Subject: A robot to carry food from kitchen to table

Hello,

We assemble catering equipment and sell it through dealers to independent restaurants. They are short of waiters and want a delivery tray robot that brings orders out and dirty dishes back. We expect to build 2,000 a year.

It needs four trays, each rated for 10 kg, and guests must be able to reach them from either side. A tray should take one 280 mm plate or two 190 mm ones, hot from the kitchen, with 150 mm clear between trays. Each guest must see which tray is theirs. A litre of spilled soup must not reach the electronics.

The robot finds its own way at 1 m/s among chairs and feet. It must turn round on the spot in a 700 mm aisle, climb a 5° ramp and cross 10 mm door sills, fully loaded. From top speed it should stop within 0.5 m. Floors are indoors and often freshly mopped. The emergency stop should follow ISO 13850.

Keep it under 1,350 mm high, so staff can see over it, and under 65 kg, so two people can lift it into a van. It should run for 9 hours and recharge in 7 at our existing wall dock. The dock has two spring contacts, 170 and 190 mm above the floor, and gives 29.2 V at 6 A.

Restaurants will use a touch screen of at least 9 inches. Our dealers also sell advertising, which needs an upright screen of at least 14 inches.

Parts and assembly should stay below €2,200. We buy mouldings in, and our toolmaker builds only moulds that open straight, without slides. Dealers have one technician each, who must reach fuses, boards and navigation sensors with the robot standing.

Please send us a proposal.

Regards,
Purchasing

## Design

## What the restaurant asks of the machine

I allow 55 kg for the robot, so it weighs 95 kg laden. On a 5° ramp gravity pulls with 95 × 9.81 × sin 5° = 81 N. Rolling drag at 2% adds 19 N. The other loads that size the structure are 10 kg at one end of a tray and a 100 N push at the top tray, 940 mm up.

Heights below are from the floor, and +y is forward.

## Turning in a 700 mm aisle

A long base with wheels at one end sweeps a wide circle. A round base with both drive wheels on its middle axis turns within itself. The drum is 500 mm across and the bumper makes the turning circle 520 mm, which leaves 90 mm a side in the aisle.

| Choice | Alternative | Why it loses |
|---|---|---|
| Two hub motors | Geared motors inboard of the wheels | Only 45 mm remains between suspension arm and battery box, and gearboxes and couplings add cost |
| Trays between two columns | One column, trays cantilevered | Four trays put 4 × 100 N × 0.18 m = 72 N m into one foot |
| Drive wheels on rockers | Drive wheels pressed down by springs alone | 380 N of spring force for the laden robot leaves 160 N on the castors when empty |
| Drum in front and rear halves | One-piece drum | It cannot come off past the columns |

## Grip that grows with the load

Each 165 mm wheel needs (81 + 19) × 0.0825 / 2 = 4.1 N m on the ramp. The hub motor is rated at 5 N m and peaks at 15. At 140 rpm it reaches 1.21 m/s, from which a wet, laden robot would take 0.56 m for braking alone, so the driver limits it to 1 m/s.

The wheel sits 100 mm ahead of the rocker's pivot. The rear castor touches the floor 82 mm behind it, so the wheel takes 82/182 = 45% of the load at the pivot. A small spring 140 mm ahead of the pivot adds 45 × 222/182 = 55 N per wheel. I estimate 380 N on both wheels when laden.

In reverse the castor swings to 38 mm behind the pivot and the share falls to 28%. Ramps are therefore climbed head first.

I allow 300 N on the pivot's two PTFE-lined bushes, 10 × 12 mm each, or 1.25 MPa. The arm swings 3° down and 4.2° up, which moves the wheel 5 and 7 mm. A rubber buffer and the damper's bump stop end the travel.

## Four trays, one set of tools

The cost limit decides the trays: all four are identical, so one pair of skin moulds serves 8,000 trays a year. Each hangs on two 12 mm square aluminium rails bolted to both columns, which leaves both sides open. With 10 kg at x = 165 mm, the nearer rail carries 100 × 220/110 = 200 N. At its 4 mm screw hole that gives 100 × 154.4 / 192 = 80 MPa, well within the 240 MPa yield of 6061-T6. The 4 mm steel beam that joins the rails sees 100 × 110 / 139 = 79 MPa at its screws.

Trays stand 190 mm apart, with 166 mm clear from pad to the tray above. PC-ABS stays stiff at higher temperatures than ABS, and a 2 mm silicone pad lies under hot plates. A light guide at each end shows which tray to take.

## Columns that carry a head and a screen

All uprights are 40 × 20 × 2 mm tube. The tall pair stands with its 40 mm side fore and aft, because it carries the head. The short pair is turned flat, since the advertising screen must fit between it and the skin 212 mm from the axis.

If one column takes the whole 100 N push, that is 100 × 736 = 73.6 N m, or 36.8 N m per tube. Bent the weak way, a tube has a section modulus of 1,438 mm³, which gives 26 MPa, and under 40 MPa at its holes, against a yield of 170 MPa.

## Keeping soup out

Below the lowest tray lies a basin with a dish 12 mm deep, of 107,300 mm² mean area: about 1.28 litres. Its floor rises to 326 mm where the uprights pass, 29 mm above the dish's rim. An overfull dish therefore spills over the sides, outside the base. A foam gasket backs the seam below.

## Seeing and stopping

A lidar looks through a groove that opens about 225° to the front. Two depth cameras, one tilted up and one down, cover feet and table tops. A switching bumper runs round 156° of the front.

The stop button, the bumper and a watchdog share one chain. When it breaks, the driver brakes at 1.7 m/s² and motor power drops 3 s later. A yellow disc, 42 mm across, lies round the red button's collar, since ISO 13850 wants yellow behind it and the face is black.

## Materials and processes at 2,000 a year

| Pieces | Material | Process | What it asks of the shape |
|---|---|---|---|
| Drum halves, shells, liners, basin, head | ABS | Injection moulding | 2.5 to 3 mm walls, draft, one straight draw |
| Tray skins | PC-ABS | Injection moulding | Bosses and screw wells along the draw |
| Light guides | Diffusing PC | Injection moulding | Even thickness |
| Base plate, deck | S235, 6 mm | Laser, tapping, powder coat | Flat; six pitches of M6 thread without nuts |
| Brackets, battery box and lid | DC01 or S235, 2 to 3 mm | Laser, mostly folded, zinc | Inner bend radius of one thickness |
| Swing arms | 6061-T6 | Milling | Both pin bores reamed in one set-up |
| Uprights | 6063-T6 tube | Sawing, drilling | Holes from a jig |
| Posts | 6061-T6 | Turning | Same thread at both ends |
| Pins | C45 | Turned, hardened, ground | E-clip grooves |

Thermoformed covers need cheaper tools, but every edge is trimmed and every boss glued on. At this volume that labour counts against the cost limit. Splitting the drum fore and aft also lets the lidar groove draw forward without a slide.

## Bought parts and wiring

Hub motors, driver, castors, dampers, computers, sensors and screens are bought. The battery is 25.6 V, 30 Ah lithium iron phosphate, which suits the dock's 29.2 V. Its lead runs through a 40 A fuse and a key switch.

Cables climb inside the columns, and each tray has one plug behind the liner. The motor leads have slack at the arms. The front drum's leads lie in loops that let it come 250 mm forward.

## Building and servicing

1. Fit the rockers, castors, posts, battery and sensors to the base plate, then bolt on the deck.
2. Bolt on both column frames, then lower the waist ring and basin.
3. Add the cross beams and liners, then slide in the trays from the side.
4. Fit the display, head and shells.
5. Slide in the electronics sleds and close the drum.

Each drum half comes off after two screws. Unplugged, the boards then slide out sideways on their sleds, each of which is locked by one thumb screw.

## Check against the brief

| Target | Verdict |
|---|---|
| 10 kg a tray | Met by calculation: about 80 MPa in rail and beam, which yield at 240 and 235 MPa, with the load centred 165 mm from the middle |
| Plates | Size met: the pad is 438 × 320 mm with round ends, for one 320 mm or two 219 mm plates. Heat not shown: how warm the skin gets under the pad has to be worked out and set against the softening point of PC-ABS |
| 150 mm between trays | Met: 166 mm |
| Trays reached from either side | Met: the columns stand in front and behind |
| Tray shown to guest | Met: lights at both ends |
| Spill of 1 litre | Met by volume: 1.28 litres; sealing to be tested |
| Finding its way | Forward to be tested, and contact at 1 m/s stays open: the bumper is 10 mm thick but a stop takes 0.39 m, so a lower speed near feet or a deeper bumper has to be worked out. Missed in reverse: nothing senses feet behind |
| 1 m/s | Met: 1 m/s, the driver's limit |
| 700 mm aisle | Met as drawn: 520 mm circle; open again until the larger drum below is worked out |
| 5° ramp | Torque met; needs friction of about 0.3, so to be tested on wet floors |
| 10 mm sill | Missed from standstill: a 63 mm castor needs a push of 1.07 times its load. A run-up is to be tested; the ramps below avoid it |
| Stop in 0.5 m | Dry, met by calculation from 1 m/s, with 0.1 s allowed for the stop to take effect: 1 × 0.1 + 1²/(2 × 1.7) = 0.39 m. Wet and laden, too close to call: at an estimated 1.3 m/s², 1 × 0.1 + 1²/(2 × 1.3) = 0.48 m. Both to be tested. Missed down a wet 5° ramp, where 1.3 − 0.86 = 0.44 m/s² gives 1.2 m. More load on the drive wheels and a speed limit for ramps must be worked out |
| ISO 13850 | Not yet met: the red button has its yellow ground, but a stop ends with no brake to hold the robot; assessment outstanding |
| Height, mass | Height met: 1,220 mm. Mass about 55 kg as drawn, to be weighed; whether it stays under 65 kg with the larger drum and the brakes is still to be worked out |
| 9 hours | Not shown for an aged battery: a new one gives 768 Wh / 75 W = 10.2 h, but 9 h takes 675 Wh, 88% of that, before the brakes draw any. Average power to be tested, and battery size to be worked out for its end of life |
| 7 hour recharge | Met by calculation with the system rail off: 30 Ah / 6 A = 5 h plus the final taper. Left on, it can take 2.6 A, and 30 / 3.4 = 8.8 h misses, so the controller must switch it off at the dock |
| Dock contacts | Met: strips centred at 170 and 190 mm |
| Screens | Met: 10.1 and 15.6 inches |
| Straight-opening moulds | Met: one draw direction each |
| Service while standing | Met for fuses, main boards, lidar and low camera. The neck camera takes longer, since the head and the tall shell come off first; battery and castors are changed from below |
| €2,200 | Not costed; to be added up before release, brakes and larger drum included. Identical trays, hub motors and moulded bosses serve it |

Some further weak spots remain:

- The head slopes over the top tray and leaves only about 110 mm of height 50 mm from the tall column. Tall cups go further back.
- Laden, the robot may tip if it meets a sill at full speed. Sills need a slow zone and a small ramp.
- When it is empty, an estimated sideways push of about 40 N at the top tray starts to lift a castor.
- There is no friction brake, so an unpowered robot must not be left on a ramp.

The model that follows still lacks what must be done next, and all four points hold up its release, as does whatever the table leaves to be worked out:

1. Give each drive wheel a spring-applied brake with a hand release, since an emergency stop also ends without power. Each must hold well over 81 × 0.0825 / 2 = 3.3 N m, and a new battery leaves only 768 / 9 − 75 = 10 W to keep both open.
2. Set castors and rockers wider apart in a larger drum, until 100 N at the top tray cannot tip the empty robot. The width has to be worked out, and the robot must still turn in the 700 mm aisle and weigh less than 65 kg.
3. Make the sill ramps at least 10 / tan 5° = 115 mm long on both sides, and ask the buyer whether doorways may have them.
4. Add a switching bumper across the rear, clear of the dock, and reverse only as fast as its give allows. Its height and reach have to be worked out from the dock's shape.

design.py (build123d, millimetres) builds the pieces and their assembly, and ends with product, the parts list, where each made piece names the folder of its shop programs. Its other words: bodies: what moves as one, the first standing still; joins: how the copies of a body hold; joints: a tree, each at 0 in the pose drawn; stops: copies that meet at the end of a range; loops: pins that close a linkage; rolls: how it runs on the floor; springs: their two ends; cables: drawn only; order: each copy with the way it comes from, and how far; show: about six seconds of the product at work; along: threaded on before the wire is fixed; carries: the load of its use; yearly: how many are made in a year; spec: the ratings, loads, sizes and flows of such a product; drives: what moves each axis; tools: tool points with their payload. Part 1 of 4:

FILE: design.py
"""Restaurant delivery tray robot: two hub motors under a round base, four trays between two columns.

The robot drives toward +y, head first; the display looks to the rear.
"""
import math
from functools import cache

from build123d import *


UP = (Align.CENTER, Align.CENTER, Align.MIN)
DOWN = (Align.CENTER, Align.CENTER, Align.MAX)
SIDES = (1, -1)
FAR = 700  # reach of a trimming cut

# Mouldings
WALL = 3
THIN_WALL = 2.5
DRAFT = 1
BOSS_D, BOSS_PILOT, BOSS_CLEAR = 8.4, 3.3, 4.6  # for ST4.2 tapping screws
SMALL_BOSS_D, SMALL_PILOT = 6, 2.3  # for ST2.9 tapping screws
WELL_D = 10  # sinks a screw head
CLEAR = {3: 3.4, 4: 4.5, 5: 5.5, 6: 6.6}  # ISO 273 clearance holes
PITCH = {3: 0.5, 4: 0.7, 5: 0.8, 6: 1}
COUNTERSINK = 9  # ISO 10642 M4
TAP_ROOM = 4  # drilled beyond a blind thread
NUT_HOLE, STANDOFF_HOLE, STUD_HOLE = 5.4, 4.2, 4  # for self-clinching nuts M4, standoffs M3 and studs M4

# Base drum
DRUM_R, DRUM_Z0, DRUM_Z1 = 250, 28, 200  # above this it rolls in to its shoulder
GROOVE_Z0, GROOVE_Z1 = 160, 187  # lidar groove
GROOVE_BACK = [(60, 146), (260, 86)]  # its rear wall in plan
LIP_Y, LIP_Z, LIP_SHIFT = 232, 142, 22  # sloping lower lip, which fades out toward the sides
LIDAR_Y, LIDAR_D = 190, 64
LOW_EYE_Z, LOW_EYE = 131, (54, 14)
PANEL_W, PANEL_Y, PANEL_Z0, PANEL_Z1, PANEL_BLEND = 102, 252, 23, 207, 14  # flat service panel at the rear, whose top runs into the shoulder
BLOCK_Z, BLOCK = 180, (92, 46)  # grey contact block
BLOCK_T, BLOCK_SCREWS = 11.5, [(-30, 0), (2, 0), (36, -14)]
CONTACT, CONTACT_T, CONTACT_X, CONTACT_PITCH, CONTACT_LEG = (56, 12), 0.8, -12, 20, 11.2
TAB_NECK_W, TAB_NECK_DEPTH = 4, 1.5  # neck of each leg: the block's wall closes over the shoulders below it
TAB_W, TAB_HOLE, TAB_HOLE_UP = 6.3, 1.7, 4.5  # DIN 46244 tab 6.3 x 0.8 with its detent hole
SOCKET_AT, PANEL_THREAD = (31, 9), 16  # GX16 charging socket; it and both buttons have an M16 x 1 neck
SWITCH_Z, SWITCH_W, SWITCH_SCREWS = 77, 36, 27  # key switch of the battery
SWITCH_T, SWITCH_D, SWITCH_L = 13, 24, 34
WINDOW_GAP = 0.3  # the drum slides on over block and switch
LUG_W, LUG_R, LUG_REACH = 20, 226, 9
LOW_LUGS, HIGH_LUGS = (-70, 70), (-150, 150)
LAP_L, LAP_PLAY = 3, 0.2  # half lap between the drum's halves
FINGER, FINGER_L, FINGER_Z = (2.8, 1.6), 6, (55, 120, 185)  # hold the lap shut from inside
FRONT_SCREWS = [(side * 49, (GROOVE_Z0 + GROOVE_Z1) / 2) for side in SIDES]  # in the back of the groove
REAR_SCREWS, REAR_WELL_D = [(side * 32, 138) for side in SIDES], 10.6  # under plugs in the service panel
RIM_Z0, RIM_Z1, RIM_T, RIM_ARC = 16, 38, 5, 179.8  # one rim on each half of the drum
BUMPER_Z0, BUMPER_Z1, BUMPER_T, BUMPER_ARC = 20, 47, 10, 156
BUMPER_LEAD_Z, LEAD_SLOT, LEAD_NOTCH_Y, BUMPER_PLUG_AT = 42, (16, 9), 222, (-78, 150)  # the slot passes the bumper's plug
BAND_R, BAND_T, BAND_Z0, BAND_ARC, BAND_NOTCH = 238.5, 3, 22, 132, (10, 5)  # steel behind the bumper; a notch's degrees and depth

# Shoulder and basin
BODY_R, SEAM_Z, SEAM_GAP = 237, 262, 0.5
SHOULDER_KNEE = (244, 228)
RING_R, RING_T, RING_Z0, RING_Z1, RING_BORE, RING_NOTCH = 232.4, 2.2, 257, 267, 222, 160  # backs the seam over the drum
GASKET_T = 3  # squeezed by a third
ARC_Z, ARC_H, ARC_X0, ARC_X1 = 226, 13, 104, 226  # light arcs
GUIDE_T, GUIDE_H, GUIDE_ARC = 2.5, 30, 144
BAR_W, BAR_PITCH, BAR_HEIGHTS = 5, 11, (12, 18, 24, 18, 12)  # charge indicator
STRIP_AT, STRIP_ARC, STRIP = 46, 48, (2, 10)  # degrees, and section: an LED strip behind each arc
LAMP_R, LAMP_T, LAMP_Z0, LAMP_Z1, LAMP_LIP = 229.5, 2, 212, 233, (239.5, 218)  # the carrier that turns it toward the light guide
MASK, MASK_T, MASK_CELL, MASK_R, MASK_TILT = (62, 28), 8, (7, 22), 238.5, 19  # foam that gives each bar a cell of its own
WAIST_Z, WAIST_FILLET, BASIN_RISE = 290, 70, 7
BASIN_POSTS, BASIN_TIP, BASIN_LAP, DRIP_Z = (368, 240), 348, 0.3, 325  # the basin runs on under the liners
DISH, DISH_DEPTH, DISH_LEAN, DISH_ROUND = (436, 300), 12, 30, 6  # holds a spill of 1.2 litres
FIN_T, CATCH_X, CATCH_L, STAY_L, STAY_ANGLE = 2, 228.5, 24, 12, 24  # fins under the basin hold the ends of the waist band and back its middle
FORK_X, FORK_Z, FORK_T = 223, 274, 1.6
PLUG_D, PLUG_H = 11.4, 5  # closes a screw well

# Columns
EDGE_Y = 196  # white shell meets black liner
EDGE_X = math.sqrt(BODY_R ** 2 - EDGE_Y ** 2)
LINER_Y, LINER_W, LINER_R = 177, 264, 14
SHORT_TOP, SHORT_CORNER, SHORT_ROUND = 1000, 34, 11
FLAT_Y, LEDGE_Z0, LEDGE_Z1 = 212, 532, 566
PICTURE, PICTURE_Z, BEZEL_RIM = (194, 345), 759, 8  # active area of a 15.6 inch panel
LCD, GLASS_T, PANE_GAP, BEZEL_SCREWS = (205, 354, 5.5), 2.5, 0.3, (170, 373)
BEZEL, BEZEL_T = (PICTURE[0] + 2 * BEZEL_RIM, PICTURE[1] + 2 * BEZEL_RIM), LCD[2] + GLASS_T + THIN_WALL
SHELL_SCREW_X, SHELL_SCREW_Z = 113, (440, 645, 835)
BUTTON_Z, BUTTON_L, RELEASE_X = 968, 16, 88  # power button and brake release, above the top tray
NECK_EYE_Z, NECK_EYE = 999, (82, 16)

# Depth cameras. Each sees 58 degrees in height: the neck's looks down and the base's up, so that they meet 0.3 m ahead
NECK_CAMERA, NECK_LENS, NECK_PITCH = (78, 13, 28), (231.3, 999), -35  # width, height and depth; y and z of its face
LOW_CAMERA, LOW_LENS, LOW_PITCH = (50, 13, 22), (245.6, 131.6), 30
EYE_SCREWS, EYE_FOOT, EYE_TAB = 34, 6, 46  # two screws from below, near the camera's back

# Neck and head. A row: the foremost point's y and z, tilt, length, half width at the seam, half width of the flat back, swell of the flank
NECK = [
    (BODY_R, 945, 0, 60, EDGE_X, 117, 0),
    (BODY_R, 966, 7, 61, 133.5, 116, 0),
    (BODY_R, 981, 17, 74, 134, 113, 1),
    (BODY_R, 992, 25, 121, 137, 106, 4),
    (BODY_R, 1001, 28.5, 206, 145, 96, 13),
    (BODY_R, 1009, 30, 282, 156, 88, 22),
    (BODY_R, 1018, 31, 297, 162, 86, 24),
]
HEAD_L = NECK[-1][3]
SEAM_BEND_Z, SEAM_BEND_R = 975, 136  # the seam sweeps back under the head
RIM_GAP = 0.2  # shadow gap under the head cover
CROWN = [(0, 0), (12, 1), (23, 3.5), (31, 7.5), (36, 12)]  # head cover: height, inset
VISOR = [(0, 12.5), (3.5, 14.5), (6, 18), (7.5, 22)]  # face bezel: height, inset
CROWN_H, VISOR_H, CROWN_LEDGE = CROWN[-1][0], VISOR[-1][0], 27
FACE_W = CROWN_H + VISOR_H
FACE_GLASS, FACE_CORNER, FACE_LCD, FACE_Y = (238, 153), 10, (228, 143, 3), -149
EAR_X, EAR_Y, EAR_W, EAR_T, EAR_H, EAR_SCREWS = 77, -248, 72, 34, 41, 24
STOP_Y = -250
STOP_DISC = (42, 20.4, 0.5)  # yellow, round the stop button's collar: outer and inner diameter, thickness
SKY_EYE_X, SKY_EYE_D = 28, 9  # ceiling camera
HEAD_SCREWS = [(side * x, y) for side in SIDES for x, y in ((150, -172), (30, -275))]

# Trays
TRAY_W, TRAY_R = 470, 176
TRAY_Z = [358 + 190 * level for level in range(4)]  # joint between the two skins
TRAY_RIM_H, TRAY_RIM_W, TRAY_BELLY, TRAY_ROUND = 12, 9, 19.5, 14
TRAY_CENTRE = TRAY_W / 2 - TRAY_R
GLOW_ARC, GLOW_L, GLOW_Z0, GLOW_Z1 = 48, 156, -5, 6
GATE_X, GATE_RELIEF = 27, (14, 8, 0.6)  # clears the gate of the lower skin, behind the column
PAD_T, PAD_INSET = 2, 16
RAIL, RAIL_X, RAIL_L, RAIL_TAP, RAIL_LEAD = 12, 55, 352.8, 13, 1
REST, REST_DROP, REST_STOP = (140, 2.8, 2), 12.3, (3, 2, 2.3)  # a ledge and stop on each liner carry the rails until they are bolted
BEAM_T, BEAM_W, BEAM_TIP, BEAM_SCREWS = 4, 70, 165, 44
TRAY_SCREWS = (300, 210)
LIGHT_BOARD, LIGHT_X, LIGHT_HOLES, LIGHT_DROP = (22, 96), 205, 86, 7.5
TRAY_SOCKET, TRAY_SOCKET_Y, TRAY_SOCKET_SCREWS = (11, 26, 10), 147, 24
SPACER_D, SPACER_L, SPACER_PRESS = 12, 3.5, 0.2
CUP_X, CANS_X = -126, (-33, 57)

# Chassis
PLATE_R, PLATE_Z, PLATE_T = 243, 82, 6
DECK_Z, DECK_T = 198, 6
PLATE_TOP, DECK_TOP = PLATE_Z + PLATE_T, DECK_Z + DECK_T
BRACKET_T = 2.5
POST_D, POST_L, POST_CHAMFER, POST_TAP = 20, DECK_Z - PLATE_TOP, 0.5, 14
POSTS = [(side * 104, end * 116) for side in SIDES for end in SIDES]
FRONT_CASTOR, REAR_CASTOR = (84, 161), (90, -160)  # as far out as they can swivel inside the drum
CASTORS = [(side * x, y) for side in SIDES for x, y in (FRONT_CASTOR, REAR_CASTOR)]
PORT_Y, PORT_Z0, PORT_SCREWS = PANEL_Y - BLOCK_T - BRACKET_T, 57, [(-36, -224), (-2, -224)]  # the bracket behind the service panel
WHEEL_D, WHEEL_W, TRACK = 165, 45, 380
AXLE_Z = WHEEL_D / 2
SHAFT_D, SHAFT_FLATS, SHAFT_END = 16, 13, 63
BATTERY, BATTERY_Z, BATTERY_PLUG, BATTERY_PLUG_Z = (160, 190, 126), 30, (24, 22, 14), 140
SHEET_T = 2
FOAM_PAD, FOAM_R, FOAM_T, FOAM_FREE = (140, 80), 6, 4, 6
BOX_W, BOX_L, BOX_END_H, BOX_TAB = 168, 198, 34, 26
BOX_SCREWS, LID_SCREWS, LID_L = (194, 150), (194, 70), 116
BOX_Z = BATTERY_Z - FOAM_T - SHEET_T
LID_TOP = BATTERY_Z + BATTERY[2] + FOAM_T + SHEET_T
DRIVER, DRIVER_SCREWS = (144, 84, 30), (110, 100)
SPEAKER, SPEAKER_SCREWS, SPEAKER_X, SPEAKER_Y = 52, 42, 27, -146
FUSE_AT, FUSE, FUSE_SCREWS = (-68, -208), (44, 18, 24), 54
SHELF_W, SHELF_L, SHELF_Y, SHELF_TOP, SHELF_SCREWS = 64, 68, 188, 112, (88, 36)
LIDAR_SCREWS = 32
HANGER_W, HANGER_Y, HANGER_Z0, HANGER_SCREWS = 116, GROOVE_BACK[0][1] - WALL, 164, [(side * 24, 126) for side in SIDES]  # the bracket behind the groove
COMPUTER, COMPUTER_X, COMPUTER_SCREWS = (124, 100, 42), -12, (136, 70)
POWER_SLED, COMPUTER_SLED = (70, 216), (66, 136)  # inner end and width of the plates that slide out to the right and left
SLED_TIP, SLED_LOCK_X, SLED_PULL = (226, 120), 212, (210, 34, 18)  # outer end and its width; thumb screw; finger hole
SLED_SLOT, SLED_SLOT_L, SLED_SLOT_Y, SHOULDER_D, SHOULDER_L = 6, 8, 59, 5.5, 2.5  # for shoulder screws DIN 923 M4
BOARD_T, BOARD_CORNER, BOARD_HOLE, STANDOFF = 1.6, 2, 3.2, 10
POWER_BOARD, POWER_AT, POWER_HOLES = (114, 210), (131, 0), [(side * 52, y) for y in (100, 0, -100) for side in SIDES]
CONTROL_BOARD, CONTROL_AT, CONTROL_HOLES = (90, 120), (-136, 0), (80, 110)
POWER_PLUGS = {"battery": (-30, -88), "motors": (8, -88), "dock": (42, -80), "socket": (44, -66), "enable": (48, -51), "stop": (46, -38), "bumper": (46, -25), "button": (48, -12),
               "left phases": (-33, -5), "right phases": (-19, -5), "release": (-7, -3), "link": (30, 17),
               "computer": (-40, 94), "head": (-21, 94), "display": (-8, 94), "controller": (12, 94), "lidar": (38, 94)}
CONTROL_PLUGS = {"tray 1": (-26, 52), "tray 2": (-13, 52), "tray 3": (0, 52), "tray 4": (13, 52), "arc": (26, 52), "bars": (-32, 14), "link": (30, 4),
                 "supply": (34, -45), "computer": (2.5, -34), "driver": (2.5, -43), "battery": (2.5, -52)}
INDICATOR_BOARD, INDICATOR_RISE, INDICATOR_PLUG_Y = (62, 42), 7, 14
LIGHT_PLUG_Y = 24
SLOT, SIDE_SLOT, MIDDLE_SLOT = (70, 20), (146, -140), 82  # cable ways through the deck
LEAD_NOTCH_X = 104  # the motor lead sinks into the base plate at full droop

# Suspension. A rocker on each side has the drive wheel ahead of its pivot and the rear castor behind it,
# so the wheels take their share of every load, and braking presses them down. The arm is drawn about its pivot
ARM_X, ARM_W, ARM_L, ARM_DROOP, ARM_BUMP = 143, 28, 100, 3, 4.2
TAIL_L, TAIL_T, TAIL_SCREWS = 84, 14, (54, 75)
WING_FRONT, WING_R, WING_GAP = 40, 5, 5  # of the castor's carrier, under the tail
PIN_D, PIN_PLAY, PIN_CHAMFER = 10, 0.04, 0.6
BUSH_D, BUSH_L, BUSH_FLANGE, BUSH_PRESS, BORE_CHAMFER = 12, 12, 1, 0.05, 0.4
CLIP_D, CLIP_T, CLIP_GROOVE, PIN_COLLAR = 8, 1, 1.1, 2.5  # DIN 6799 size 8
CLEVIS_T, CLEVIS_GAP, CLEVIS_L, CLEVIS_H, CLEVIS_SCREWS = 3, 31, 64, 23, 44
CLEVIS_GRIP, DAMPER_GRIP = CLEVIS_GAP + 2 * CLEVIS_T + 0.4, ARM_W + 0.4
PIVOT_Z = PLATE_TOP + CLEVIS_H
AXLE_DROP = PIVOT_Z - AXLE_Z
DAMPER_ARM, DAMPER_DROP, ARM_NOSE = 140, 19, 13
JAW_W, JAW_BACK, JAW_R, JAW_FLOOR = 14, 16, 6.5, DAMPER_DROP + 11  # the slot in the nose that takes the damper's eye
DAMPER_Y, DAMPER_Z = DAMPER_ARM - ARM_L, PIVOT_Z - DAMPER_DROP
DAMPER_L = DECK_Z - CLEVIS_H - DAMPER_Z
DAMPER_STROKE, DAMPER_BODY_Z = (-8.5, 11.5), 36
BUMP_GAP = round(DAMPER_ARM * math.sin(math.radians(ARM_BUMP)), 1)
# 4.8 N/mm and 45 N: only enough to keep the wheel's grip while its castor hangs over a dip
SPRING_D, SPRING_WIRE, SPRING_COILS, SPRING_Z, SPRING_FITTED, SPRING_FREE = 28, 2.5, 5, 17, 48, 57.5
SEAT_T, SPIGOT_D, ROD_D, COLLAR_D, COLLAR_SINK = 3, SPRING_D - 2 * SPRING_WIRE - 0.6, 6, 13, 1.5
BUFFER_ARM, BUFFER_D, BUFFER_H = 43, 20, 10
ARM_SOLE = round(BUFFER_H - CLEVIS_H + (BUFFER_ARM + BUFFER_D / 2) * math.tan(math.radians(ARM_DROOP)), 1)
ARM_SEAT = SHAFT_FLATS / 2 - 0.5 - AXLE_DROP  # the shaft stands 0.5 proud, so that the clamp squeezes it
SEAT_W, SEAT_R = SHAFT_D + 0.1, 3.2
CLAMP_L, CLAMP_T, CLAMP_SCREWS, CLAMP_TAP = 42, 8, 28, 13

# Column frames
TUBE, TUBE_WALL, TUBE_Y, TUBE_X, TUBE_Z0 = (40, 20), 2, LINER_Y + WALL, 65, 211
TALL_TUBE_TOP, SHORT_TUBE_TOP, KEY_HOLE = 1000, 965, 11
FOOT_T, FOOT_Y0, FOOT_Y1, FOOT_H, FOOT_SCREWS, FOOT_SCREW_Y = 3, 100, 212, 106, (88, 50), 140
FOOT_BOLT_Y, FOOT_BOLT_Z = 190, (234, 284)
DOWEL_D, DOWEL_L, DOWEL_Z = 5, 12, (218, 300)  # spring pins hold each nut plate in its upright, and square that in its foot
NUT_PLATE, NUT_PLATE_T = (96, 14), 6  # ends flush with the tube's mouth
CROSS_BEAM, CROSS_BEAM_Z, CROSS_PITCH = (130, 44), 450, 24
CARRIER, CARRIER_SCREWS, CARRIER_PILOT = (204, 404), 378, 2.5
BRACKET_Z0, BRACKET_SCREW_Z, NECK_SCREW_Z, NECK_SCREWS = 935, (945, 975), 980, 28
NECK_WINDOW, NECK_WINDOW_Z = (82, 23), 1004
GUSSET_X, GUSSET_Z0, GUSSET_FOOT = TUBE_X + 0.5, 940, 17
GUSSET_EDGE = [(-245, -11), (-100, -30), (-45, -42)]  # its lower edge, under the head's rim
STOP_POSTS, STOP_POST_Y, STOP_POST_L = 32, -233, 40  # take a slap on the stop button
HEAD_COMPUTER, HEAD_COMPUTER_Y, HEAD_COMPUTER_SCREWS = (120, 96), -157, (108, 84)
TALL_FACE, SHORT_FACE = TUBE_Y + TUBE[0], TUBE_Y + TUBE[1]
SHEET_PILOT = 3.4  # for ST4.2 in aluminium

# Plate castor
CASTOR_D, CASTOR_W, CASTOR_PLATE, CASTOR_HOLES, CASTOR_TRAIL, CASTOR_HUB, CASTOR_T = 63, 22, 60, 48, 22, 27, 2


# ---------------------------------------------------------------- shared features

def facing(y, x=0, z=0):
    """A plane square to y whose normal points outward, away from the robot's axis."""
    return Plane((x, y, z), x_dir=(-math.copysign(1, y), 0, 0), z_dir=(0, math.copysign(1, y), 0))


def tilted(y, z, tilt):
    return Plane((0, y, z), x_dir=(1, 0, 0), z_dir=(0, math.sin(math.radians(tilt)), math.cos(math.radians(tilt))))


def grid(width, depth):
    return [(a * width / 2, b * depth / 2) for a in SIDES for b in SIDES]


def post(d, height, mode=Mode.ADD, draft=DRAFT):
    """A drafted boss, from its free end at z = 0 up to its root."""
    Cone(d / 2, d / 2 + height * math.tan(math.radians(draft)), height, align=UP, mode=mode)


def core_hole(d, depth):
    """A blind cored hole, from its mouth at z = 0 upward."""
    Cone(d / 2, d / 2 - depth * math.tan(math.radians(DRAFT / 2)), depth, align=UP, mode=Mode.SUBTRACT)


def camera_foot(size):
    """The screws of a depth camera, seen from its face; z points out of its flat underside."""
    return [Location((side * EYE_SCREWS / 2, EYE_FOOT - size[2], -size[1] / 2), (180, 0, 0)) for side in SIDES]


HEAD = tilted(*NECK[-1][:3])
NECK_CAMERA_PLACE = Location((0, *NECK_LENS), (NECK_PITCH, 0, 0))
LOW_CAMERA_PLACE = Location((0, *LOW_LENS), (LOW_PITCH, 0, 0))


# ---------------------------------------------------------------- base shells

@cache
def groove(grow):
    """The lidar groove with its sloping lip, grown by a wall."""
    back = GROOVE_BACK[-1][1] - 10
    rise = (DRUM_R + 20 - back) * math.tan(math.radians(DRAFT / 2))
    slope = (DRUM_R - LIP_Y) / (GROOVE_Z0 - LIP_Z)
    lip_r, lip_h = LIP_Y + LIP_SHIFT - grow * math.hypot(1, slope), 30
    with BuildPart() as lip:
        with Locations((0, -LIP_SHIFT, GROOVE_Z0 + 5)):
            Cylinder(FAR, lip_h, align=DOWN)
            Cone(lip_r + (lip_h - 5) * slope, lip_r - 5 * slope, lip_h, align=DOWN, mode=Mode.SUBTRACT)
    with BuildPart() as cut:
        with BuildSketch(Plane.YZ):
            Polygon((back, GROOVE_Z0 - grow + rise), (DRUM_R + 20, GROOVE_Z0 - grow), (DRUM_R + 20, GROOVE_Z1 + grow), (back, GROOVE_Z1 + grow - rise), align=None)
        extrude(amount=DRUM_R + 20, both=True)
        add(lip.part)
        with BuildSketch():
            right = [(x, y - grow) for x, y in GROOVE_BACK] + [(GROOVE_BACK[-1][0], DRUM_R + 10)]
            Polygon(*right, *[(-x, y) for x, y in reversed(right)], align=None)
        extrude(amount=DRUM_Z1, mode=Mode.INTERSECT)
    return cut.part


@cache
def shoulder_form(inset):
    """The round base with its shoulder, `inset` under its skin."""
    foot, knee, neck = (DRUM_R - inset, DRUM_Z1), (SHOULDER_KNEE[0] - inset, SHOULDER_KNEE[1]), (BODY_R + 0.5 - inset, SEAM_Z - SEAM_GAP)
    with BuildPart() as form:
        with BuildSketch(Plane.XZ):
            with BuildLine():
                roll = TangentArc(foot, knee, tangent=(0, 1))
                TangentArc(knee, neck, tangent=roll % 1)
                Polyline(neck, (0, neck[1]), (0, DRUM_Z0), (foot[0], DRUM_Z0), foot)
            make_face()
        revolve(axis=Axis.Z)
    return form.part


@cache
def panel_form(inset):
    top = PANEL_Z1 - inset * math.tan(math.radians(45 / 2))
    with BuildPart() as form:
        with BuildSketch(Plane.XY.offset(PANEL_Z0)):
            with Locations((0, inset - PANEL_Y)):
                Trapezoid(PANEL_W + 4 - 2 * inset, PANEL_BLEND, 80, rotation=180, align=(Align.CENTER, Align.MAX))
        extrude(amount=top + PANEL_BLEND - PANEL_Z0)
        split(bisect_by=tilted(inset - PANEL_Y, top, -45), keep=Keep.BOTTOM)
        with Locations((0, 8 + inset - PANEL_Y, DRUM_Z0)):
            Box(FAR, FAR, FAR, align=(Align.CENTER, Align.MIN, Align.MAX), mode=Mode.SUBTRACT)
    return form.part


@cache
def drum_form(end, inset):
    """The drum's front (1) or rear (-1) half as a solid, `inset` under its skin."""
    with BuildPart() as form:
        add(shoulder_form(inset))
        if end > 0:
            add(groove(inset), mode=Mode.SUBTRACT)
        else:
            add(panel_form(inset))
        split(bisect_by=Plane.XZ, keep=Keep.BOTTOM if end > 0 else Keep.TOP)
    return form.part


def lug_y(x):
    return math.sqrt(LUG_R ** 2 - x ** 2)


@cache
def lidar_opening():
    """Lets the front drum slide on over the lidar."""
    r, back = LIDAR_D / 2 + 2, GROOVE_BACK[0][1] - 10
    with BuildPart() as opening:
        with BuildSketch(Plane.XY.offset(GROOVE_Z0 - 8)):
            Polygon((-r - 3, back), (r + 3, back), (r, LIDAR_Y), (-r, LIDAR_Y), align=None)
            with Locations((0, LIDAR_Y)):
                Circle(r)
        extrude(amount=GROOVE_Z1 - GROOVE_Z0 + 5)
    return opening.part


@cache
def lug():
    """A drafted tongue that points to -y; two ribs with a lead-in seat on z = 0."""
    length, lean = 60, 60 * math.tan(math.radians(0.6))
    with BuildPart() as tongue:
        with BuildSketch(Plane.YZ):
            Polygon((-LUG_REACH, 0.7), (length, 0.7 - lean), (length, WALL + lean), (0, WALL), (-LUG_REACH, WALL - 0.1), align=None)
        extrude(amount=LUG_W, both=True)
        with BuildSketch(*[Plane.YZ.offset(side * (CLEAR[4] + 2) / 2) for side in SIDES]):
            Polygon((-LUG_REACH, 1), (-LUG_REACH / 2, 0), (length, 0), (length, 1), align=None)
        extrude(amount=1, both=True)
        with BuildSketch():
            Polygon((-LUG_W / 2, -LUG_REACH), (LUG_W / 2, -LUG_REACH), (LUG_W / 2 + 2 * lean, length), (-LUG_W / 2 - 2 * lean, length), align=None)
        extrude(amount=2 * WALL, mode=Mode.INTERSECT)
    return tongue.part


def drum_half(end):
    with BuildPart() as half:
        with Locations(Rot(0, 0, 90 - 90 * end)):  # lugs ride on the deck and under the base plate
            with Locations([Location((x, lug_y(x), PLATE_Z), (0, 180, 0)) for x in LOW_LUGS] + [Pos(x, lug_y(x), DECK_TOP) for x in HIGH_LUGS]):
                add(lug())
        add(drum_form(end, WALL / 2), mode=Mode.INTERSECT)
        add(drum_form(end, 0) - drum_form(end, WALL))
    return half.part


def lap(play):
    """The inner half of the wall, just behind the split: the front drum's lip, or with play the rear drum's rebate."""
    with BuildPart() as lip:
        Box(FAR, LAP_L + play, FAR, align=(Align.CENTER, Align.MAX, Align.MIN))
        add(shoulder_form((WALL + LAP_PLAY) / 2 - play), mode=Mode.INTERSECT)
        add(shoulder_form(WALL + play), mode=Mode.SUBTRACT)
    return lip.part


@cache
def lap_fingers():
    """Ribs of the rear drum that reach behind the front drum's lip."""
    back, root = DRUM_R - WALL - LAP_PLAY, -LAP_L - LAP_PLAY
    with BuildPart() as fingers:
        with BuildSketch(Plane.XZ.offset(-FINGER_L)):
            with Locations([(side * back, z) for side in SIDES for z in FINGER_Z]):
                Rectangle(2 * FINGER[0], FINGER[1])
        extrude(amount=BODY_R / 4, taper=-0.6)
        with BuildSketch():
            Polygon((back, root), (FAR, root), (FAR, FINGER_L + 1), (back - 1.5, FINGER_L + 1), (back, 2), align=None)
            mirror(about=Plane.YZ)
        extrude(amount=SEAM_Z, mode=Mode.SUBTRACT)
        add(shoulder_form(WALL / 2), mode=Mode.INTERSECT)
    return fingers.part


def make_front_drum():
    with BuildPart() as drum:
        add(drum_half(1))
        add(lap(0))
        add(lidar_opening(), mode=Mode.SUBTRACT)
        add(light_windows(), mode=Mode.SUBTRACT)
        with BuildSketch(facing(DRUM_R - 10, z=LOW_EYE_Z)):
            SlotOverall(*LOW_EYE)
            with Locations((0, BUMPER_LEAD_Z - LOW_EYE_Z)):  # behind the bumper
                RectangleRounded(*LEAD_SLOT, 2)
        extrude(amount=20, mode=Mode.SUBTRACT)
        with BuildSketch(facing(HANGER_Y)):
            with Locations(FRONT_SCREWS):
                Circle(CLEAR[5] / 2)
        extrude(amount=WALL, mode=Mode.SUBTRACT)
    return drum.part


REAR_WELLS = [facing(-PORT_Y - BRACKET_T - WALL, x, z).location for x, z in REAR_SCREWS], REAR_WELL_D, BLOCK_T


def make_rear_drum():
    with BuildPart() as drum:
        add(drum_half(-1))
        add(lap(LAP_PLAY), mode=Mode.SUBTRACT)
        add(lap_fingers())
        with BuildSketch(facing(-PANEL_Y)):
            with Locations((0, BLOCK_Z)):
                RectangleRounded(BLOCK[0] + 2 * WINDOW_GAP, BLOCK[1] + 2 * WINDOW_GAP, 4 + WINDOW_GAP)
            with Locations((0, SWITCH_Z)):
                RectangleRounded(SWITCH_W + 2 * WINDOW_GAP, SWITCH_W + 2 * WINDOW_GAP, 3 + WINDOW_GAP)
        extrude(amount=-WALL, mode=Mode.SUBTRACT)
        with Locations([facing(-PORT_Y - BRACKET_T, x, z) for x, z in REAR_SCREWS]):  # screw wells
            post(REAR_WELL_D + 4, BLOCK_T - 1)
            Cylinder(CLEAR[4] / 2 + 0.3, 2 * WALL, align=UP, mode=Mode.SUBTRACT)
        add(wells(*REAR_WELLS), mode=Mode.SUBTRACT)
    return drum.part


@cache
def block_form(inset):
    """The contact block's cup; its face lies on z = 0 and looks out."""
    with BuildPart() as form:
        with BuildSketch(Plane.XY.offset(-BLOCK_T)):
            RectangleRounded(BLOCK[0] - 2 * inset, BLOCK[1] - 2 * inset, 4 - inset)
        extrude(amount=BLOCK_T - inset, taper=DRAFT)
    return form.part


CONTACTS = [Pos(CONTACT_X, side * CONTACT_PITCH / 2) for side in SIDES]


def make_contact_block():
    with BuildPart() as block:
        add(block_form(0))
        add(block_form(THIN_WALL), mode=Mode.SUBTRACT)
        with Locations([(x, y, -BLOCK_T) for x, y in BLOCK_SCREWS]):
            post(SMALL_BOSS_D, BLOCK_T - THIN_WALL)
            core_hole(SMALL_PILOT, BLOCK_T - THIN_WALL)
        with BuildSketch():
            with Locations(SOCKET_AT):
                Circle(PANEL_THREAD / 2 + 0.1)
        extrude(amount=-THIN_WALL, mode=Mode.SUBTRACT)
        with Locations(CONTACTS):
            add(make_charging_contact(), mode=Mode.SUBTRACT)
    return block.part


def make_lower_rim():
    inner, outer = DRUM_R - WALL - RIM_T, DRUM_R - WALL
    with BuildPart() as rim:
        with BuildSketch(Plane.XZ.rotated((0, 0, 90 - RIM_ARC / 2))):
            Polygon((inner, RIM_Z0), (outer - 1, RIM_Z0), (outer, RIM_Z0 + 3), (outer, RIM_Z1), (inner + 2, RIM_Z1), align=None)
        revolve(axis=Axis.Z, revolution_arc=RIM_ARC)
    return rim.part


@cache
def light_windows():
    """The two light arcs and the charge indicator, as prisms along y."""
    with BuildPart() as windows:
        with BuildSketch(facing(40, z=ARC_Z)):
            with GridLocations(ARC_X0 + ARC_X1, 0, 2, 1):
                SlotOverall(ARC_X1 - ARC_X0, ARC_H)
            for bar, height in enumerate(BAR_HEIGHTS):
                with Locations(((bar - 2) * BAR_PITCH, 0)):
                    SlotOverall(height, BAR_W, rotation=90)
        extrude(amount=DRUM_R)
    return windows.part


def ring_r(z):
    return RING_R - (z - RING_Z0) * math.tan(math.radians(DRAFT))


def ring_form(inset, top):
    with BuildPart() as form:
        with Locations((0, 0, RING_Z0)):
            Cone(RING_R - inset, ring_r(top) - inset, top - RING_Z0, align=UP)
    return form.part


def make_waist_ring():
    with BuildPart() as hoop:
        add(ring_form(0, RING_Z1))
        add(ring_form(RING_T, RING_Z1 - WALL), mode=Mode.SUBTRACT)
        with BuildSketch(Plane.XY.offset(RING_Z1)):
            Rectangle(RING_NOTCH, FAR)  # the uprights pass
            Circle(ring_r(RING_Z1 - WALL) - RING_T, mode=Mode.INTERSECT)
            Circle(RING_BORE)
            for x, y in grid(*BASIN_POSTS):  # tabs
                with Locations(Location((x, y), math.degrees(math.atan2(y, x))) * Pos(20, 0)):
                    SlotCenterToCenter(40, LUG_W, mode=Mode.SUBTRACT)
            with GridLocations(*BASIN_POSTS, 2, 2):
                Circle(CLEAR[4] / 2 + 0.3)
        extrude(amount=-WALL, mode=Mode.SUBTRACT)
    return hoop.part


def make_waist_gasket():
    with BuildPart() as gasket:  # just under the seam, so that what wicks in runs out again
        add(ring_form(-GASKET_T, SEAM_Z - SEAM_GAP))
        add(ring_form(0, SEAM_Z), mode=Mode.SUBTRACT)
    return gasket.part


def make_base_light_guide():
    with BuildPart() as guide:  # lines the shoulder behind its windows
        with BuildSketch(Plane.XZ.rotated((0, 0, 90 - GUIDE_ARC / 2))):
            with Locations((BODY_R, ARC_Z)):
                Trapezoid(GUIDE_H + 1, 30, 88, rotation=-90)
        revolve(axis=Axis.Z, revolution_arc=GUIDE_ARC)
        add(shoulder_form(WALL) - shoulder_form(WALL + GUIDE_T), mode=Mode.INTERSECT)
    return guide.part


def lamp_r(z):
    return LAMP_R - (z - LAMP_Z0 - LAMP_T) * math.tan(math.radians(DRAFT))


def make_led_carrier():
    """A trough: the strip is stuck to its tall wall, and its lip is bonded to the light guide."""
    floor, (lip_r, lip_z), half = LAMP_Z0 + LAMP_T, LAMP_LIP, STRIP_ARC / 2 + 2
    with BuildPart() as carrier:
        with BuildSketch(Plane.XZ):
            Polygon((LAMP_R - LAMP_T - 0.5, LAMP_Z0), (DRUM_R, LAMP_Z0), (DRUM_R, lip_z), (lip_r + 0.3, lip_z), (lip_r, floor), (LAMP_R, floor),
                    (lamp_r(LAMP_Z1), LAMP_Z1), (lamp_r(LAMP_Z1) - LAMP_T + 0.2, LAMP_Z1), align=None)
        revolve(axis=Axis.Z, revolution_arc=180)
        add(shoulder_form(WALL + GUIDE_T), mode=Mode.INTERSECT)
        with BuildSketch(Plane.XY.offset(LAMP_Z0)):
            Polygon((0, 0), *[Vector(0, FAR).rotate(Axis.Z, -side * half) for side in SIDES], align=None)
        extrude(amount=LAMP_Z1 - LAMP_Z0, taper=DRAFT, mode=Mode.INTERSECT)
    return carrier.part


def make_indicator_mask():
    with BuildPart() as mask:
        with BuildSketch():
            RectangleRounded(*MASK, 2)
            with GridLocations(BAR_PITCH, 0, len(BAR_HEIGHTS), 1):
                RectangleRounded(*MASK_CELL, 2, mode=Mode.SUBTRACT)
        extrude(amount=MASK_T)
    return mask.part


@cache
def bay(offset, top=2 * FAR):
    """The U-shaped opening between the columns, straight through from side to side."""
    with BuildPart() as opening:
        with BuildSketch(Plane.YZ) as section:
            with Locations((0, WAIST_Z + offset)):
                Rectangle(2 * (EDGE_Y - offset), top - WAIST_Z - offset, align=(Align.CENTER, Align.MIN))
            fillet(section.vertices().group_by(Axis.Y)[0], WAIST_FILLET - offset)
        extrude(amount=FAR, both=True)
    return opening.part


@cache
def basin_form(inset):
    with BuildPart() as form:
        with Locations((0, 0, WAIST_Z)):
            Cone(BODY_R - inset, BODY_R - inset - (BASIN_TIP - WAIST_Z) * math.tan(math.radians(DRAFT)), BASIN_TIP - WAIST_Z, align=UP)
        add(bay(BASIN_RISE - inset), mode=Mode.SUBTRACT)
        add(bay(0), mode=Mode.INTERSECT)
    return form.part


def wells(seats, d, depth):
    """The hollows of screw wells, each rising from its seat."""
    with BuildPart() as hollows:
        with Locations(seats):
            post(d, depth)
    return hollows.part


BASIN_WELLS = [Pos(x, y, RING_Z1 + WALL) for x, y in grid(*BASIN_POSTS)], WELL_D, 40


@cache
def dish_form(grow):
    """The hollow in the basin's floor, grown by a wall."""
    bottom, lean = Plane.XY.offset(WAIST_Z + BASIN_RISE - DISH_DEPTH - grow), math.radians(DISH_LEAN)
    inset = DISH_DEPTH * math.tan(lean) - grow * math.tan(math.pi / 4 - lean / 2)
    with BuildPart() as form:
        with BuildSketch(bottom):
            SlotOverall(DISH[0] - 2 * inset, DISH[1] - 2 * inset)
        extrude(amount=2 * DISH_DEPTH + grow)
        draft(form.faces().filter_by(Axis.Z, reverse=True), bottom, -DISH_LEAN)
        fillet(form.faces().sort_by(Axis.Z)[0].edges(), DISH_ROUND + grow)
    return form.part


def fin(length, z):
    """A drafted blade along y that hangs from the basin's floor down to z."""
    with BuildPart() as blade:
        with BuildSketch(Plane.XY.offset(z)):
            Rectangle(FIN_T, length)
        extrude(amount=WAIST_Z + BASIN_RISE - 1 - z, taper=-0.6)
    return blade.part


def make_basin():
    floor = WAIST_Z + BASIN_RISE
    with BuildPart() as basin:
        add(basin_form(0))
        add(basin_form(WALL), mode=Mode.SUBTRACT)
        add(dish_form(WALL) - bay(BASIN_RISE - WALL / 2))
        add(dish_form(0), mode=Mode.SUBTRACT)
        with BuildSketch(Plane.XY.offset(WAIST_Z)):  # the uprights pass through, behind the liners
            with GridLocations(0, 2 * TUBE_Y + 99, 1, 2):
                RectangleRounded(2 * TUBE_X + 3, 100, 1.5)
        extrude(amount=WAIST_FILLET, taper=-DRAFT / 2 - 0.05, mode=Mode.SUBTRACT)
        with PolarLocations(CATCH_X, 2):
            add(fin(CATCH_L, FORK_Z - 4))
        for side in SIDES:
            with PolarLocations(BODY_R - WALL - 0.5 - STAY_L / 2, 2, side * STAY_ANGLE):
                add(fin(STAY_L, SEAM_Z + 8), rotation=(0, 0, 90))
        with Locations([(x, y, RING_Z1) for x, y in grid(*BASIN_POSTS)]):  # screw wells
            post(WELL_D + 4, floor - RING_Z1 - 1)
            Cylinder(CLEAR[4] / 2 + 0.3, 2 * WALL, align=UP, mode=Mode.SUBTRACT)
        add(wells(*BASIN_WELLS), mode=Mode.SUBTRACT)
    return basin.part


@cache
def over_basin():
    """What the liners keep clear of, so that a spill drips from them into the basin."""
    with BuildPart() as room:
        with BuildSketch(Plane.YZ):
            right = [(EDGE_Y + 4, DRUM_Z0), (EDGE_Y + 4, BASIN_TIP + 1), (TUBE_Y, BASIN_TIP + BASIN_LAP)]
            Polygon(*right, *[(-y, z) for y, z in reversed(right)], align=None)
        extrude(amount=DRUM_R, both=True)
        add(bay(BASIN_RISE + BASIN_LAP), mode=Mode.SUBTRACT)
    return room.part


# ---------------------------------------------------------------- columns and neck

def seam_depth(y, z, tilt):
    """How far behind a neck row's foremost point the white shell ends."""
    cos, sin = math.cos(math.radians(tilt)), math.sin(math.radians(tilt))
    straight = (y - EDGE_Y) / cos
    if z + straight * sin <= SEAM_BEND_Z:
        return straight
    dy, dz = y - EDGE_Y + SEAM_BEND_R, z - SEAM_BEND_Z
    mid = dy * cos - dz * sin
    return mid - math.sqrt(mid ** 2 - dy ** 2 - dz ** 2 + SEAM_BEND_R ** 2)


def chest_arc(row, inset, beyond=0):
    """Three points of a neck row's front arc, run on past the seam by `beyond` degrees."""
    depth, half = seam_depth(*row[:3]), row[4]
    r = (half ** 2 + depth ** 2) / (2 * depth)
    angle = math.asin(half / r) + math.radians(beyond)
    x, y = (r - inset) * math.sin(angle), (r - inset) * math.cos(angle) - r
    return (-x, y), (0, -inset), (x, y)


def flank(row, start, side_inset, back_inset, beyond=0):
    """Control points of a neck row's flank, from the seam round to the flat back."""
    length, half, flat, swell = row[3:]
    depth = length - back_inset + start[1]
    points = [Vector(start), Vector(start[0] + swell, start[1] - 0.28 * depth),
              Vector(half - side_inset + swell - 0.3 * (half - flat), back_inset - length), Vector(flat - side_inset / 3, back_inset - length)]
    for level in (3, 2, 1):
        points[:level] = [p + (p - q) * beyond for p, q in zip(points[:level], points[1:])]
    return points


def back_outline(points):
    Bezier(*points)
    Line(points[-1], (-points[-1].X, points[-1].Y))
    Bezier(*[(-p.X, p.Y) for p in reversed(points)])


def chest_section(row, inset):
    with BuildSketch(tilted(*row[:3])) as section:
        with BuildLine():
            arc = ThreePointArc(*chest_arc(row, inset, 6))
            Line(arc @ 1, arc @ 0)
        make_face()
    return section.sketch


def nape_section(index, inset):
    row, before, after = NECK[index], NECK[max(index - 1, 0)], NECK[min(index + 1, len(NECK) - 1)]
    plane = tilted(*row[:3])
    run = tilted(*after[:3]).from_local_coords((0, -after[3])) - tilted(*before[:3]).from_local_coords((0, -before[3]))
    back_inset = inset / run.normalized().dot(plane.z_dir)  # keeps the wall even where the skin leans
    side_inset = 1 + (2 * inset + back_inset) / 3
    with BuildSketch(plane) as section:
        with BuildLine():
            points = flank(row, (row[4] - side_inset, -seam_depth(*row[:3])), side_inset, back_inset, 0.15 + inset / 100)
            back_outline(points)
            Line((-points[0].X, points[0].Y), points[0])
        make_face()
    return section.sketch


@cache
def behind_seam():
    """All that lies behind the white shell of the tall column, above the waist."""
    with BuildPart() as space:
        with BuildSketch(Plane.YZ):
            with BuildLine():
                bend = CenterArc((EDGE_Y - SEAM_BEND_R, SEAM_BEND_Z), SEAM_BEND_R, 0, 60)
                end = bend @ 1 + (bend % 1) * FAR
                Polyline(bend @ 1, end, (end.X, WAIST_Z), (EDGE_Y - WAIST_FILLET, WAIST_Z))
                RadiusArc((EDGE_Y - WAIST_FILLET, WAIST_Z), (EDGE_Y, WAIST_Z + WAIST_FILLET), -WAIST_FILLET)
                Line((EDGE_Y, WAIST_Z + WAIST_FILLET), bend @ 0)
            make_face()
        extrude(amount=FAR, both=True)
    return space.part


@cache
def tall_form(inset):
    with BuildPart() as form:
        loft([chest_section(row, inset) for row in NECK])
        with Locations((0, 0, SEAM_Z)):
            Cylinder(BODY_R - inset, NECK[0][1] - SEAM_Z, arc_size=180, align=(Align.CENTER, Align.MIN, Align.MIN))
    return form.part


@cache
def short_form(inset):
    slope = (LEDGE_Z1 - LEDGE_Z0) / (BODY_R - FLAT_Y)
    drop = inset * math.hypot(1, slope)
    with BuildPart() as form:
        with BuildSketch(facing(-EDGE_Y + 10, z=SHORT_TOP + 1 - inset)):
            RectangleRounded(LINER_W + 8 - 2 * inset, SHORT_TOP - LEDGE_Z0 + 100, SHORT_CORNER - inset, align=(Align.CENTER, Align.MAX))
        extrude(amount=FLAT_Y - EDGE_Y + 10 - inset, taper=3)
        fillet(form.faces().sort_by(Axis.Y)[0].edges(), SHORT_ROUND - inset)
        with BuildSketch(Plane.YZ):  # the ledge under the display
            Polygon((0, SEAM_Z), (0, LEDGE_Z1 + 25 * slope - drop), (25 - FLAT_Y, LEDGE_Z1 + 25 * slope - drop), (-BODY_R - 10, LEDGE_Z0 - 10 * slope - drop), (-BODY_R - 10, SEAM_Z), align=None)
        extrude(amount=DRUM_R, both=True)
        Cylinder(BODY_R - inset, 2 * FAR, align=UP, mode=Mode.INTERSECT)
    return form.part


def column_shell(form, end, behind):
    depth = math.sqrt((BODY_R - WALL) ** 2 - SHELL_SCREW_X ** 2) - LINER_Y - WALL
    seats = [facing(end * (LINER_Y + WALL), side * SHELL_SCREW_X, z).location for side in SIDES for z in SHELL_SCREW_Z]
    with BuildPart() as bosses:
        with Locations(seats):
            post(BOSS_D, depth + 6)
            core_hole(BOSS_PILOT, depth - 1)
        with BuildSketch(Plane.XZ):  # each end of the waist band has a fork, which slides over a fin of the basin
            with Locations([(side * (FORK_X + BODY_R) / 2, FORK_Z) for side in SIDES]):
                Rectangle(BODY_R - FORK_X, FORK_T)
        extrude(amount=BODY_R / 3, dir=(0, end, 0), taper=-0.6)
        with BuildSketch(Plane.XY.offset(FORK_Z)):
            with Locations([(side * CATCH_X, 0) for side in SIDES]):
                Trapezoid(FIN_T + 2, CATCH_L / 2 + 1, 87, rotation=90 - 90 * end, align=(Align.CENTER, Align.MIN))
        extrude(amount=FORK_T + 1, both=True, mode=Mode.SUBTRACT)
        Cylinder(BODY_R - WALL / 2, 2 * FAR, align=UP, mode=Mode.INTERSECT)
    with BuildPart() as shell:
        add(form(0))
        add(form(WALL), mode=Mode.SUBTRACT)
        add(behind, mode=Mode.SUBTRACT)
        add(bosses.part)
    return shell.part

def make_tall_shell():
    with BuildPart() as shell:
        add(column_shell(tall_form, 1, behind_seam()))
        with BuildSketch(facing(BODY_R - 15, z=NECK_EYE_Z)):
            SlotOverall(*NECK_EYE)
        extrude(amount=30, mode=Mode.SUBTRACT)
    return shell.part


def make_short_shell():
    with BuildPart() as shell:
        add(column_shell(short_form, -1, bay(0)))
        with BuildSketch(facing(-FLAT_Y, z=PICTURE_Z)):
            RectangleRounded(BEZEL[0] + 1, BEZEL[1] + 1, 4.5)
        extrude(amount=-8, mode=Mode.SUBTRACT)
    return shell.part


@cache
def liner_form(end, inset):
    top = SHORT_TOP - 2 - inset if end < 0 else NECK[0][1] + 60
    with BuildPart() as form:
        with BuildSketch(facing(end * EDGE_Y, z=top)):
            RectangleRounded(LINER_W - 2 * inset, top - DRUM_Z1, SHORT_CORNER - 3 - inset, align=(Align.CENTER, Align.MAX))
        extrude(amount=LINER_Y + inset - EDGE_Y, taper=2)
        fillet(form.faces().sort_by(Axis.Y)[0 if end > 0 else -1].edges(), LINER_R - inset)
        if end > 0:
            split(bisect_by=Plane.XY.offset(NECK[0][1]), keep=Keep.BOTTOM)
    return form.part


def liner(end):
    with BuildPart() as part:
        add(liner_form(end, 0))
        add(liner_form(end, WALL), mode=Mode.SUBTRACT)
        add(bay(0), mode=Mode.INTERSECT)
        add(over_basin(), mode=Mode.SUBTRACT)
        split(bisect_by=Plane.XY.offset(DRIP_Z))
        inner = (Align.CENTER, Align.MAX if end > 0 else Align.MIN)
        for z in TRAY_Z:
            with Locations((0, end * LINER_Y, z - REST_DROP)):
                Box(*REST, align=(*inner, Align.MAX))
                with Locations((-RAIL_X - (RAIL + REST_STOP[0]) / 2 - 0.2, 0)):
                    Box(*REST_STOP, align=(*inner, Align.MIN))
        with BuildSketch(facing(end * LINER_Y)):
            with Locations([(side * RAIL_X, z - RAIL / 2) for side in SIDES for z in TRAY_Z]):
                Circle(SPACER_D / 2)
            with Locations([(side * SHELL_SCREW_X, z) for side in SIDES for z in SHELL_SCREW_Z]):
                Circle(CLEAR[5] / 2)
            if end > 0:
                with Locations([(0, z - RAIL / 2) for z in TRAY_Z]):  # the plugs of the tray lights pass through
                    SlotOverall(20, 10)
            else:
                with Locations((0, BUTTON_Z), (RELEASE_X, BUTTON_Z)):
                    Circle(PANEL_THREAD / 2 + 0.1)
        extrude(amount=WALL, mode=Mode.SUBTRACT)
    return part.part


def make_tall_liner():
    with BuildPart() as part:
        add(liner(1))
    return part.part


def make_short_liner():
    with BuildPart() as part:
        add(liner(-1))
    return part.part


def bezel_pocket():
    """Takes the panel and its glass; the lip above it lies on the glass's border."""
    with BuildPart() as pocket:
        with BuildSketch(Plane.XY.offset(BEZEL_T - THIN_WALL)):
            RectangleRounded(LCD[0] + 2 * PANE_GAP, LCD[1] + 2 * PANE_GAP, 1)
        extrude(amount=THIN_WALL - BEZEL_T, taper=-DRAFT)
    return pocket.part


def make_display_bezel():
    with BuildPart() as bezel:
        with BuildSketch():
            RectangleRounded(*BEZEL, 4)
            RectangleRounded(PICTURE[0] + 1, PICTURE[1] + 1, 1.5, mode=Mode.SUBTRACT)
        extrude(amount=BEZEL_T, taper=DRAFT)
        chamfer(bezel.faces().sort_by(Axis.Z)[-1].edges(), 0.6)
        with BuildSketch():  # four ears, screwed to the carrier behind the shell
            with GridLocations(*BEZEL_SCREWS, 2, 2):
                RectangleRounded(16, 15, 4)
                Circle(CLEAR[3] / 2, mode=Mode.SUBTRACT)
        extrude(amount=THIN_WALL)
        add(bezel_pocket(), mode=Mode.SUBTRACT)
    return bezel.part


# ---------------------------------------------------------------- head, built on the plane of its rim

@cache
def nape_form(inset):
    with BuildPart() as form:
        loft([nape_section(index, inset) for index in range(len(NECK))])
    return form.part.moved(HEAD.location.inverse())


HEAD_WELLS = [Location((x, y, -BRACKET_T - WALL - 1), (180, 0, 0)) for x, y in HEAD_SCREWS], WELL_D - 1, 60


def make_head_underside():
    with BuildPart() as underside:
        with Locations([Location((x, y, -BRACKET_T), (180, 0, 0)) for x, y in HEAD_SCREWS]):  # screw wells
            post(WELL_D + 4, 60)
        add(nape_form(WALL / 2), mode=Mode.INTERSECT)
        add(nape_form(0) - nape_form(WALL))
        add(behind_seam().moved(HEAD.location.inverse()), mode=Mode.INTERSECT)
        split(bisect_by=Plane.XY.offset(-RIM_GAP), keep=Keep.BOTTOM)
        add(wells(*HEAD_WELLS), mode=Mode.SUBTRACT)
        with Locations(HEAD_WELLS[0]):
            Cylinder(BOSS_CLEAR / 2, 20, mode=Mode.SUBTRACT)
    return underside.part


def head_outline(height, inset):
    with BuildSketch(Plane.XY.offset(height)) as outline:
        with BuildLine():
            arc = chest_arc(NECK[-1], inset)
            ThreePointArc(*arc)
            back_outline(flank(NECK[-1], arc[-1], inset, inset))
        make_face()
    return outline.sketch


@cache
def crown_form(inset):
    with BuildPart() as form:
        loft([head_outline(w * (1 - inset / CROWN_H), d + inset) for w, d in CROWN])
    return form.part


def make_head_cover():
    with BuildPart() as cover:
        add(crown_form(0))
        add(crown_form(WALL), mode=Mode.SUBTRACT)
        extrude(head_outline(CROWN_H - WALL, CROWN_LEDGE), amount=WALL, dir=(0, 0, 1), mode=Mode.SUBTRACT)
        with Locations(HEAD_SCREWS):
            post(BOSS_D, CROWN_H - 1)
            core_hole(BOSS_PILOT, CROWN_H - WALL - 1)
    return cover.part


@cache
def visor_form(inset):
    with BuildPart() as form:
        loft([head_outline(w * (1 - inset / VISOR_H), d + 1.2 * inset) for w, d in VISOR])
    return form.part


def face_rebate():
    """The seat of the touch glass, which a touch presses it into."""
    with BuildPart() as rebate:
        with BuildSketch(Plane.XY.offset(VISOR_H - GLASS_T)):
            with Locations((0, FACE_Y)):
                RectangleRounded(FACE_GLASS[0] + 2 * PANE_GAP, FACE_GLASS[1] + 2 * PANE_GAP, FACE_CORNER + PANE_GAP)
        extrude(amount=GLASS_T)
    return rebate.part


def make_face_bezel():
    with BuildPart() as bezel:
        add(visor_form(0))
        add(visor_form(THIN_WALL), mode=Mode.SUBTRACT)
        with BuildSketch(Plane.XY.offset(VISOR_H - GLASS_T - THIN_WALL)):  # ledge under the glass
            with Locations((0, FACE_Y)):
                RectangleRounded(FACE_GLASS[0] + 2 * THIN_WALL, FACE_GLASS[1] + 2 * THIN_WALL, FACE_CORNER + THIN_WALL)
        extrude(amount=THIN_WALL + 0.5)
        add(face_rebate(), mode=Mode.SUBTRACT)
        with BuildSketch():
            with Locations((0, FACE_Y)):
                RectangleRounded(FACE_LCD[0] + 1, FACE_LCD[1] + 1, 2.5)
            with Locations((0, STOP_Y)):
                Circle(PANEL_THREAD / 2 + 0.1)
                with GridLocations(2 * SKY_EYE_X, 0, 2, 1):  # ceiling camera and its lamp
                    Circle(SKY_EYE_D / 2 + 0.2)
            with Locations([(side * EAR_X, EAR_Y) for side in SIDES]):
                with GridLocations(EAR_SCREWS, 0, 2, 1):
                    Circle(BOSS_CLEAR / 2)
        extrude(amount=VISOR_H, mode=Mode.SUBTRACT)
    return bezel.part


@cache
def ear_form(inset):
    with BuildPart() as form:
        with BuildSketch():
            Ellipse(EAR_H + 4 - inset, EAR_T / 2 - inset, rotation=90)
            split(bisect_by=Plane.YZ)
        revolve(axis=Axis.Y)
    with BuildPart() as ear:
        add(form.part.rotate(Axis.X, 90).transform_geometry(Matrix([[(EAR_W - 2 * inset) / (EAR_T - 2 * inset), 0, 0, 0], [0, 1, 0, 0], [0, 0, 1, -4]])))
        split(bisect_by=Plane.XY)
    return ear.part


def make_ear():
    with BuildPart() as ear:
        with GridLocations(EAR_SCREWS, 0, 2, 1):
            post(BOSS_D, EAR_H, draft=DRAFT / 2)
            core_hole(BOSS_PILOT, EAR_H - 6)
        add(ear_form(THIN_WALL / 2), mode=Mode.INTERSECT)
        add(ear_form(0) - ear_form(THIN_WALL))
    return ear.part


# ---------------------------------------------------------------- trays, built on the joint between their skins

def tray_outline(inset, height=0):
    with BuildSketch(Plane.XY.offset(height)) as outline:
        SlotOverall(TRAY_W - 2 * inset, 2 * (TRAY_R - inset))
    return outline.sketch


def tray_slab(inset, z, height, lean):
    """The tray's outline, raised from z with its sides leaning in."""
    with BuildPart() as slab:
        extrude(tray_outline(inset, z), amount=height, dir=(0, 0, 1))
        draft(slab.faces().filter_by(Axis.Z, reverse=True), Plane.XY.offset(z), lean)
    return slab.part


@cache
def tray_top_form(inset):
    with BuildPart() as form:
        add(tray_slab(inset, 0, TRAY_RIM_H - inset, 4))
        fillet(form.faces().sort_by(Axis.Z)[-1].edges(), 4 - inset)
        add(tray_slab(TRAY_RIM_W + 5 - 0.6 * inset, THIN_WALL - inset, TRAY_RIM_H, -25), mode=Mode.SUBTRACT)
    return form.part


def glow_sweep(section, arc):
    """A section, given from the tray's edge, swept round the tray's right end."""
    with BuildPart() as swept:
        with BuildSketch(Plane.XZ.rotated((0, 0, -arc / 2))):
            Polygon(*[(TRAY_R + r, z) for r, z in section], align=None)
        revolve(axis=Axis.Z, revolution_arc=arc)
    return swept.part.moved(Pos(TRAY_CENTRE, 0))


@cache
def glow_seat():
    """The notch that both skins leave for a light guide."""
    return glow_sweep([(-4.5, GLOW_Z0), (2, GLOW_Z0), (2, GLOW_Z1), (-4.5, GLOW_Z1)], GLOW_ARC + 0.2)


@cache
def gate_relief():
    with BuildPart() as relief:
        with Locations((GATE_X, TRAY_R)):
            Box(*GATE_RELIEF, align=UP)
    return relief.part


def make_tray_top():
    with BuildPart() as top:
        add(tray_top_form(0))
        add(tray_top_form(THIN_WALL), mode=Mode.SUBTRACT)
        add(gate_relief(), mode=Mode.SUBTRACT)
        with PolarLocations(0, 2):
            add(glow_seat(), mode=Mode.SUBTRACT)
        with Locations([(x, y, -RAIL) for x, y in grid(*TRAY_SCREWS) + BEAM_TIPS]):
            post(BOSS_D - 0.6, RAIL)
            core_hole(BOSS_PILOT, RAIL + 0.5)
        with Locations([(x, y, -LIGHT_DROP) for x, y in SMALL_TRAY_SCREWS]):
            post(SMALL_BOSS_D, LIGHT_DROP)
            core_hole(SMALL_PILOT, LIGHT_DROP + 0.6)
    return top.part


@cache
def tray_bottom_form(inset):
    with BuildPart() as form:
        add(tray_slab(inset + 2, inset - TRAY_BELLY, TRAY_BELLY - inset, -math.degrees(math.atan(2 / TRAY_BELLY))))
        fillet(form.faces().sort_by(Axis.Z)[0].edges(), TRAY_ROUND - inset)
    return form.part


BEAM_TIPS = [(side * BEAM_TIP, 0) for side in SIDES]
SMALL_TRAY_SCREWS = grid(2 * LIGHT_X, LIGHT_HOLES) + [(side * TRAY_SOCKET_SCREWS / 2, TRAY_SOCKET_Y + 4) for side in SIDES]
TRAY_SEATS = [(x, y, -RAIL) for x, y in grid(*TRAY_SCREWS)]
TRAY_WELLS = [Location((x, y, z - 2), (180, 0, 0)) for x, y, z in TRAY_SEATS], WELL_D - 1, TRAY_BELLY


@cache
def rail_notches():
    """The rails and the socket pass through the lower skin's wall."""
    with BuildPart() as notches:
        with BuildSketch(Plane.XZ):
            with GridLocations(RAIL_X, 0, 3, 1):
                Trapezoid(RAIL + 2, RAIL + 0.5, 90 - 3 * DRAFT, rotation=180, align=(Align.CENTER, Align.MIN))
        extrude(amount=TRAY_W, both=True)
    return notches.part


def make_tray_bottom():
    with BuildPart() as bottom:
        add(tray_bottom_form(0))
        add(tray_bottom_form(THIN_WALL), mode=Mode.SUBTRACT)
        for x, y, z in TRAY_SEATS:  # screw wells
            with Locations(Location((x, y, z), (180, 0, 0))):
                post(WELL_D + 4, TRAY_BELLY + z - 1)
                Cylinder(BOSS_CLEAR / 2, 6, mode=Mode.SUBTRACT)
        add(wells(*TRAY_WELLS), mode=Mode.SUBTRACT)
        with Locations(BEAM_TIPS):  # room for the screws of the beam's tips
            Hole(WELL_D / 2)
        with PolarLocations(0, 2):
            add(glow_seat(), mode=Mode.SUBTRACT)
        add(rail_notches(), mode=Mode.SUBTRACT)
    return bottom.part
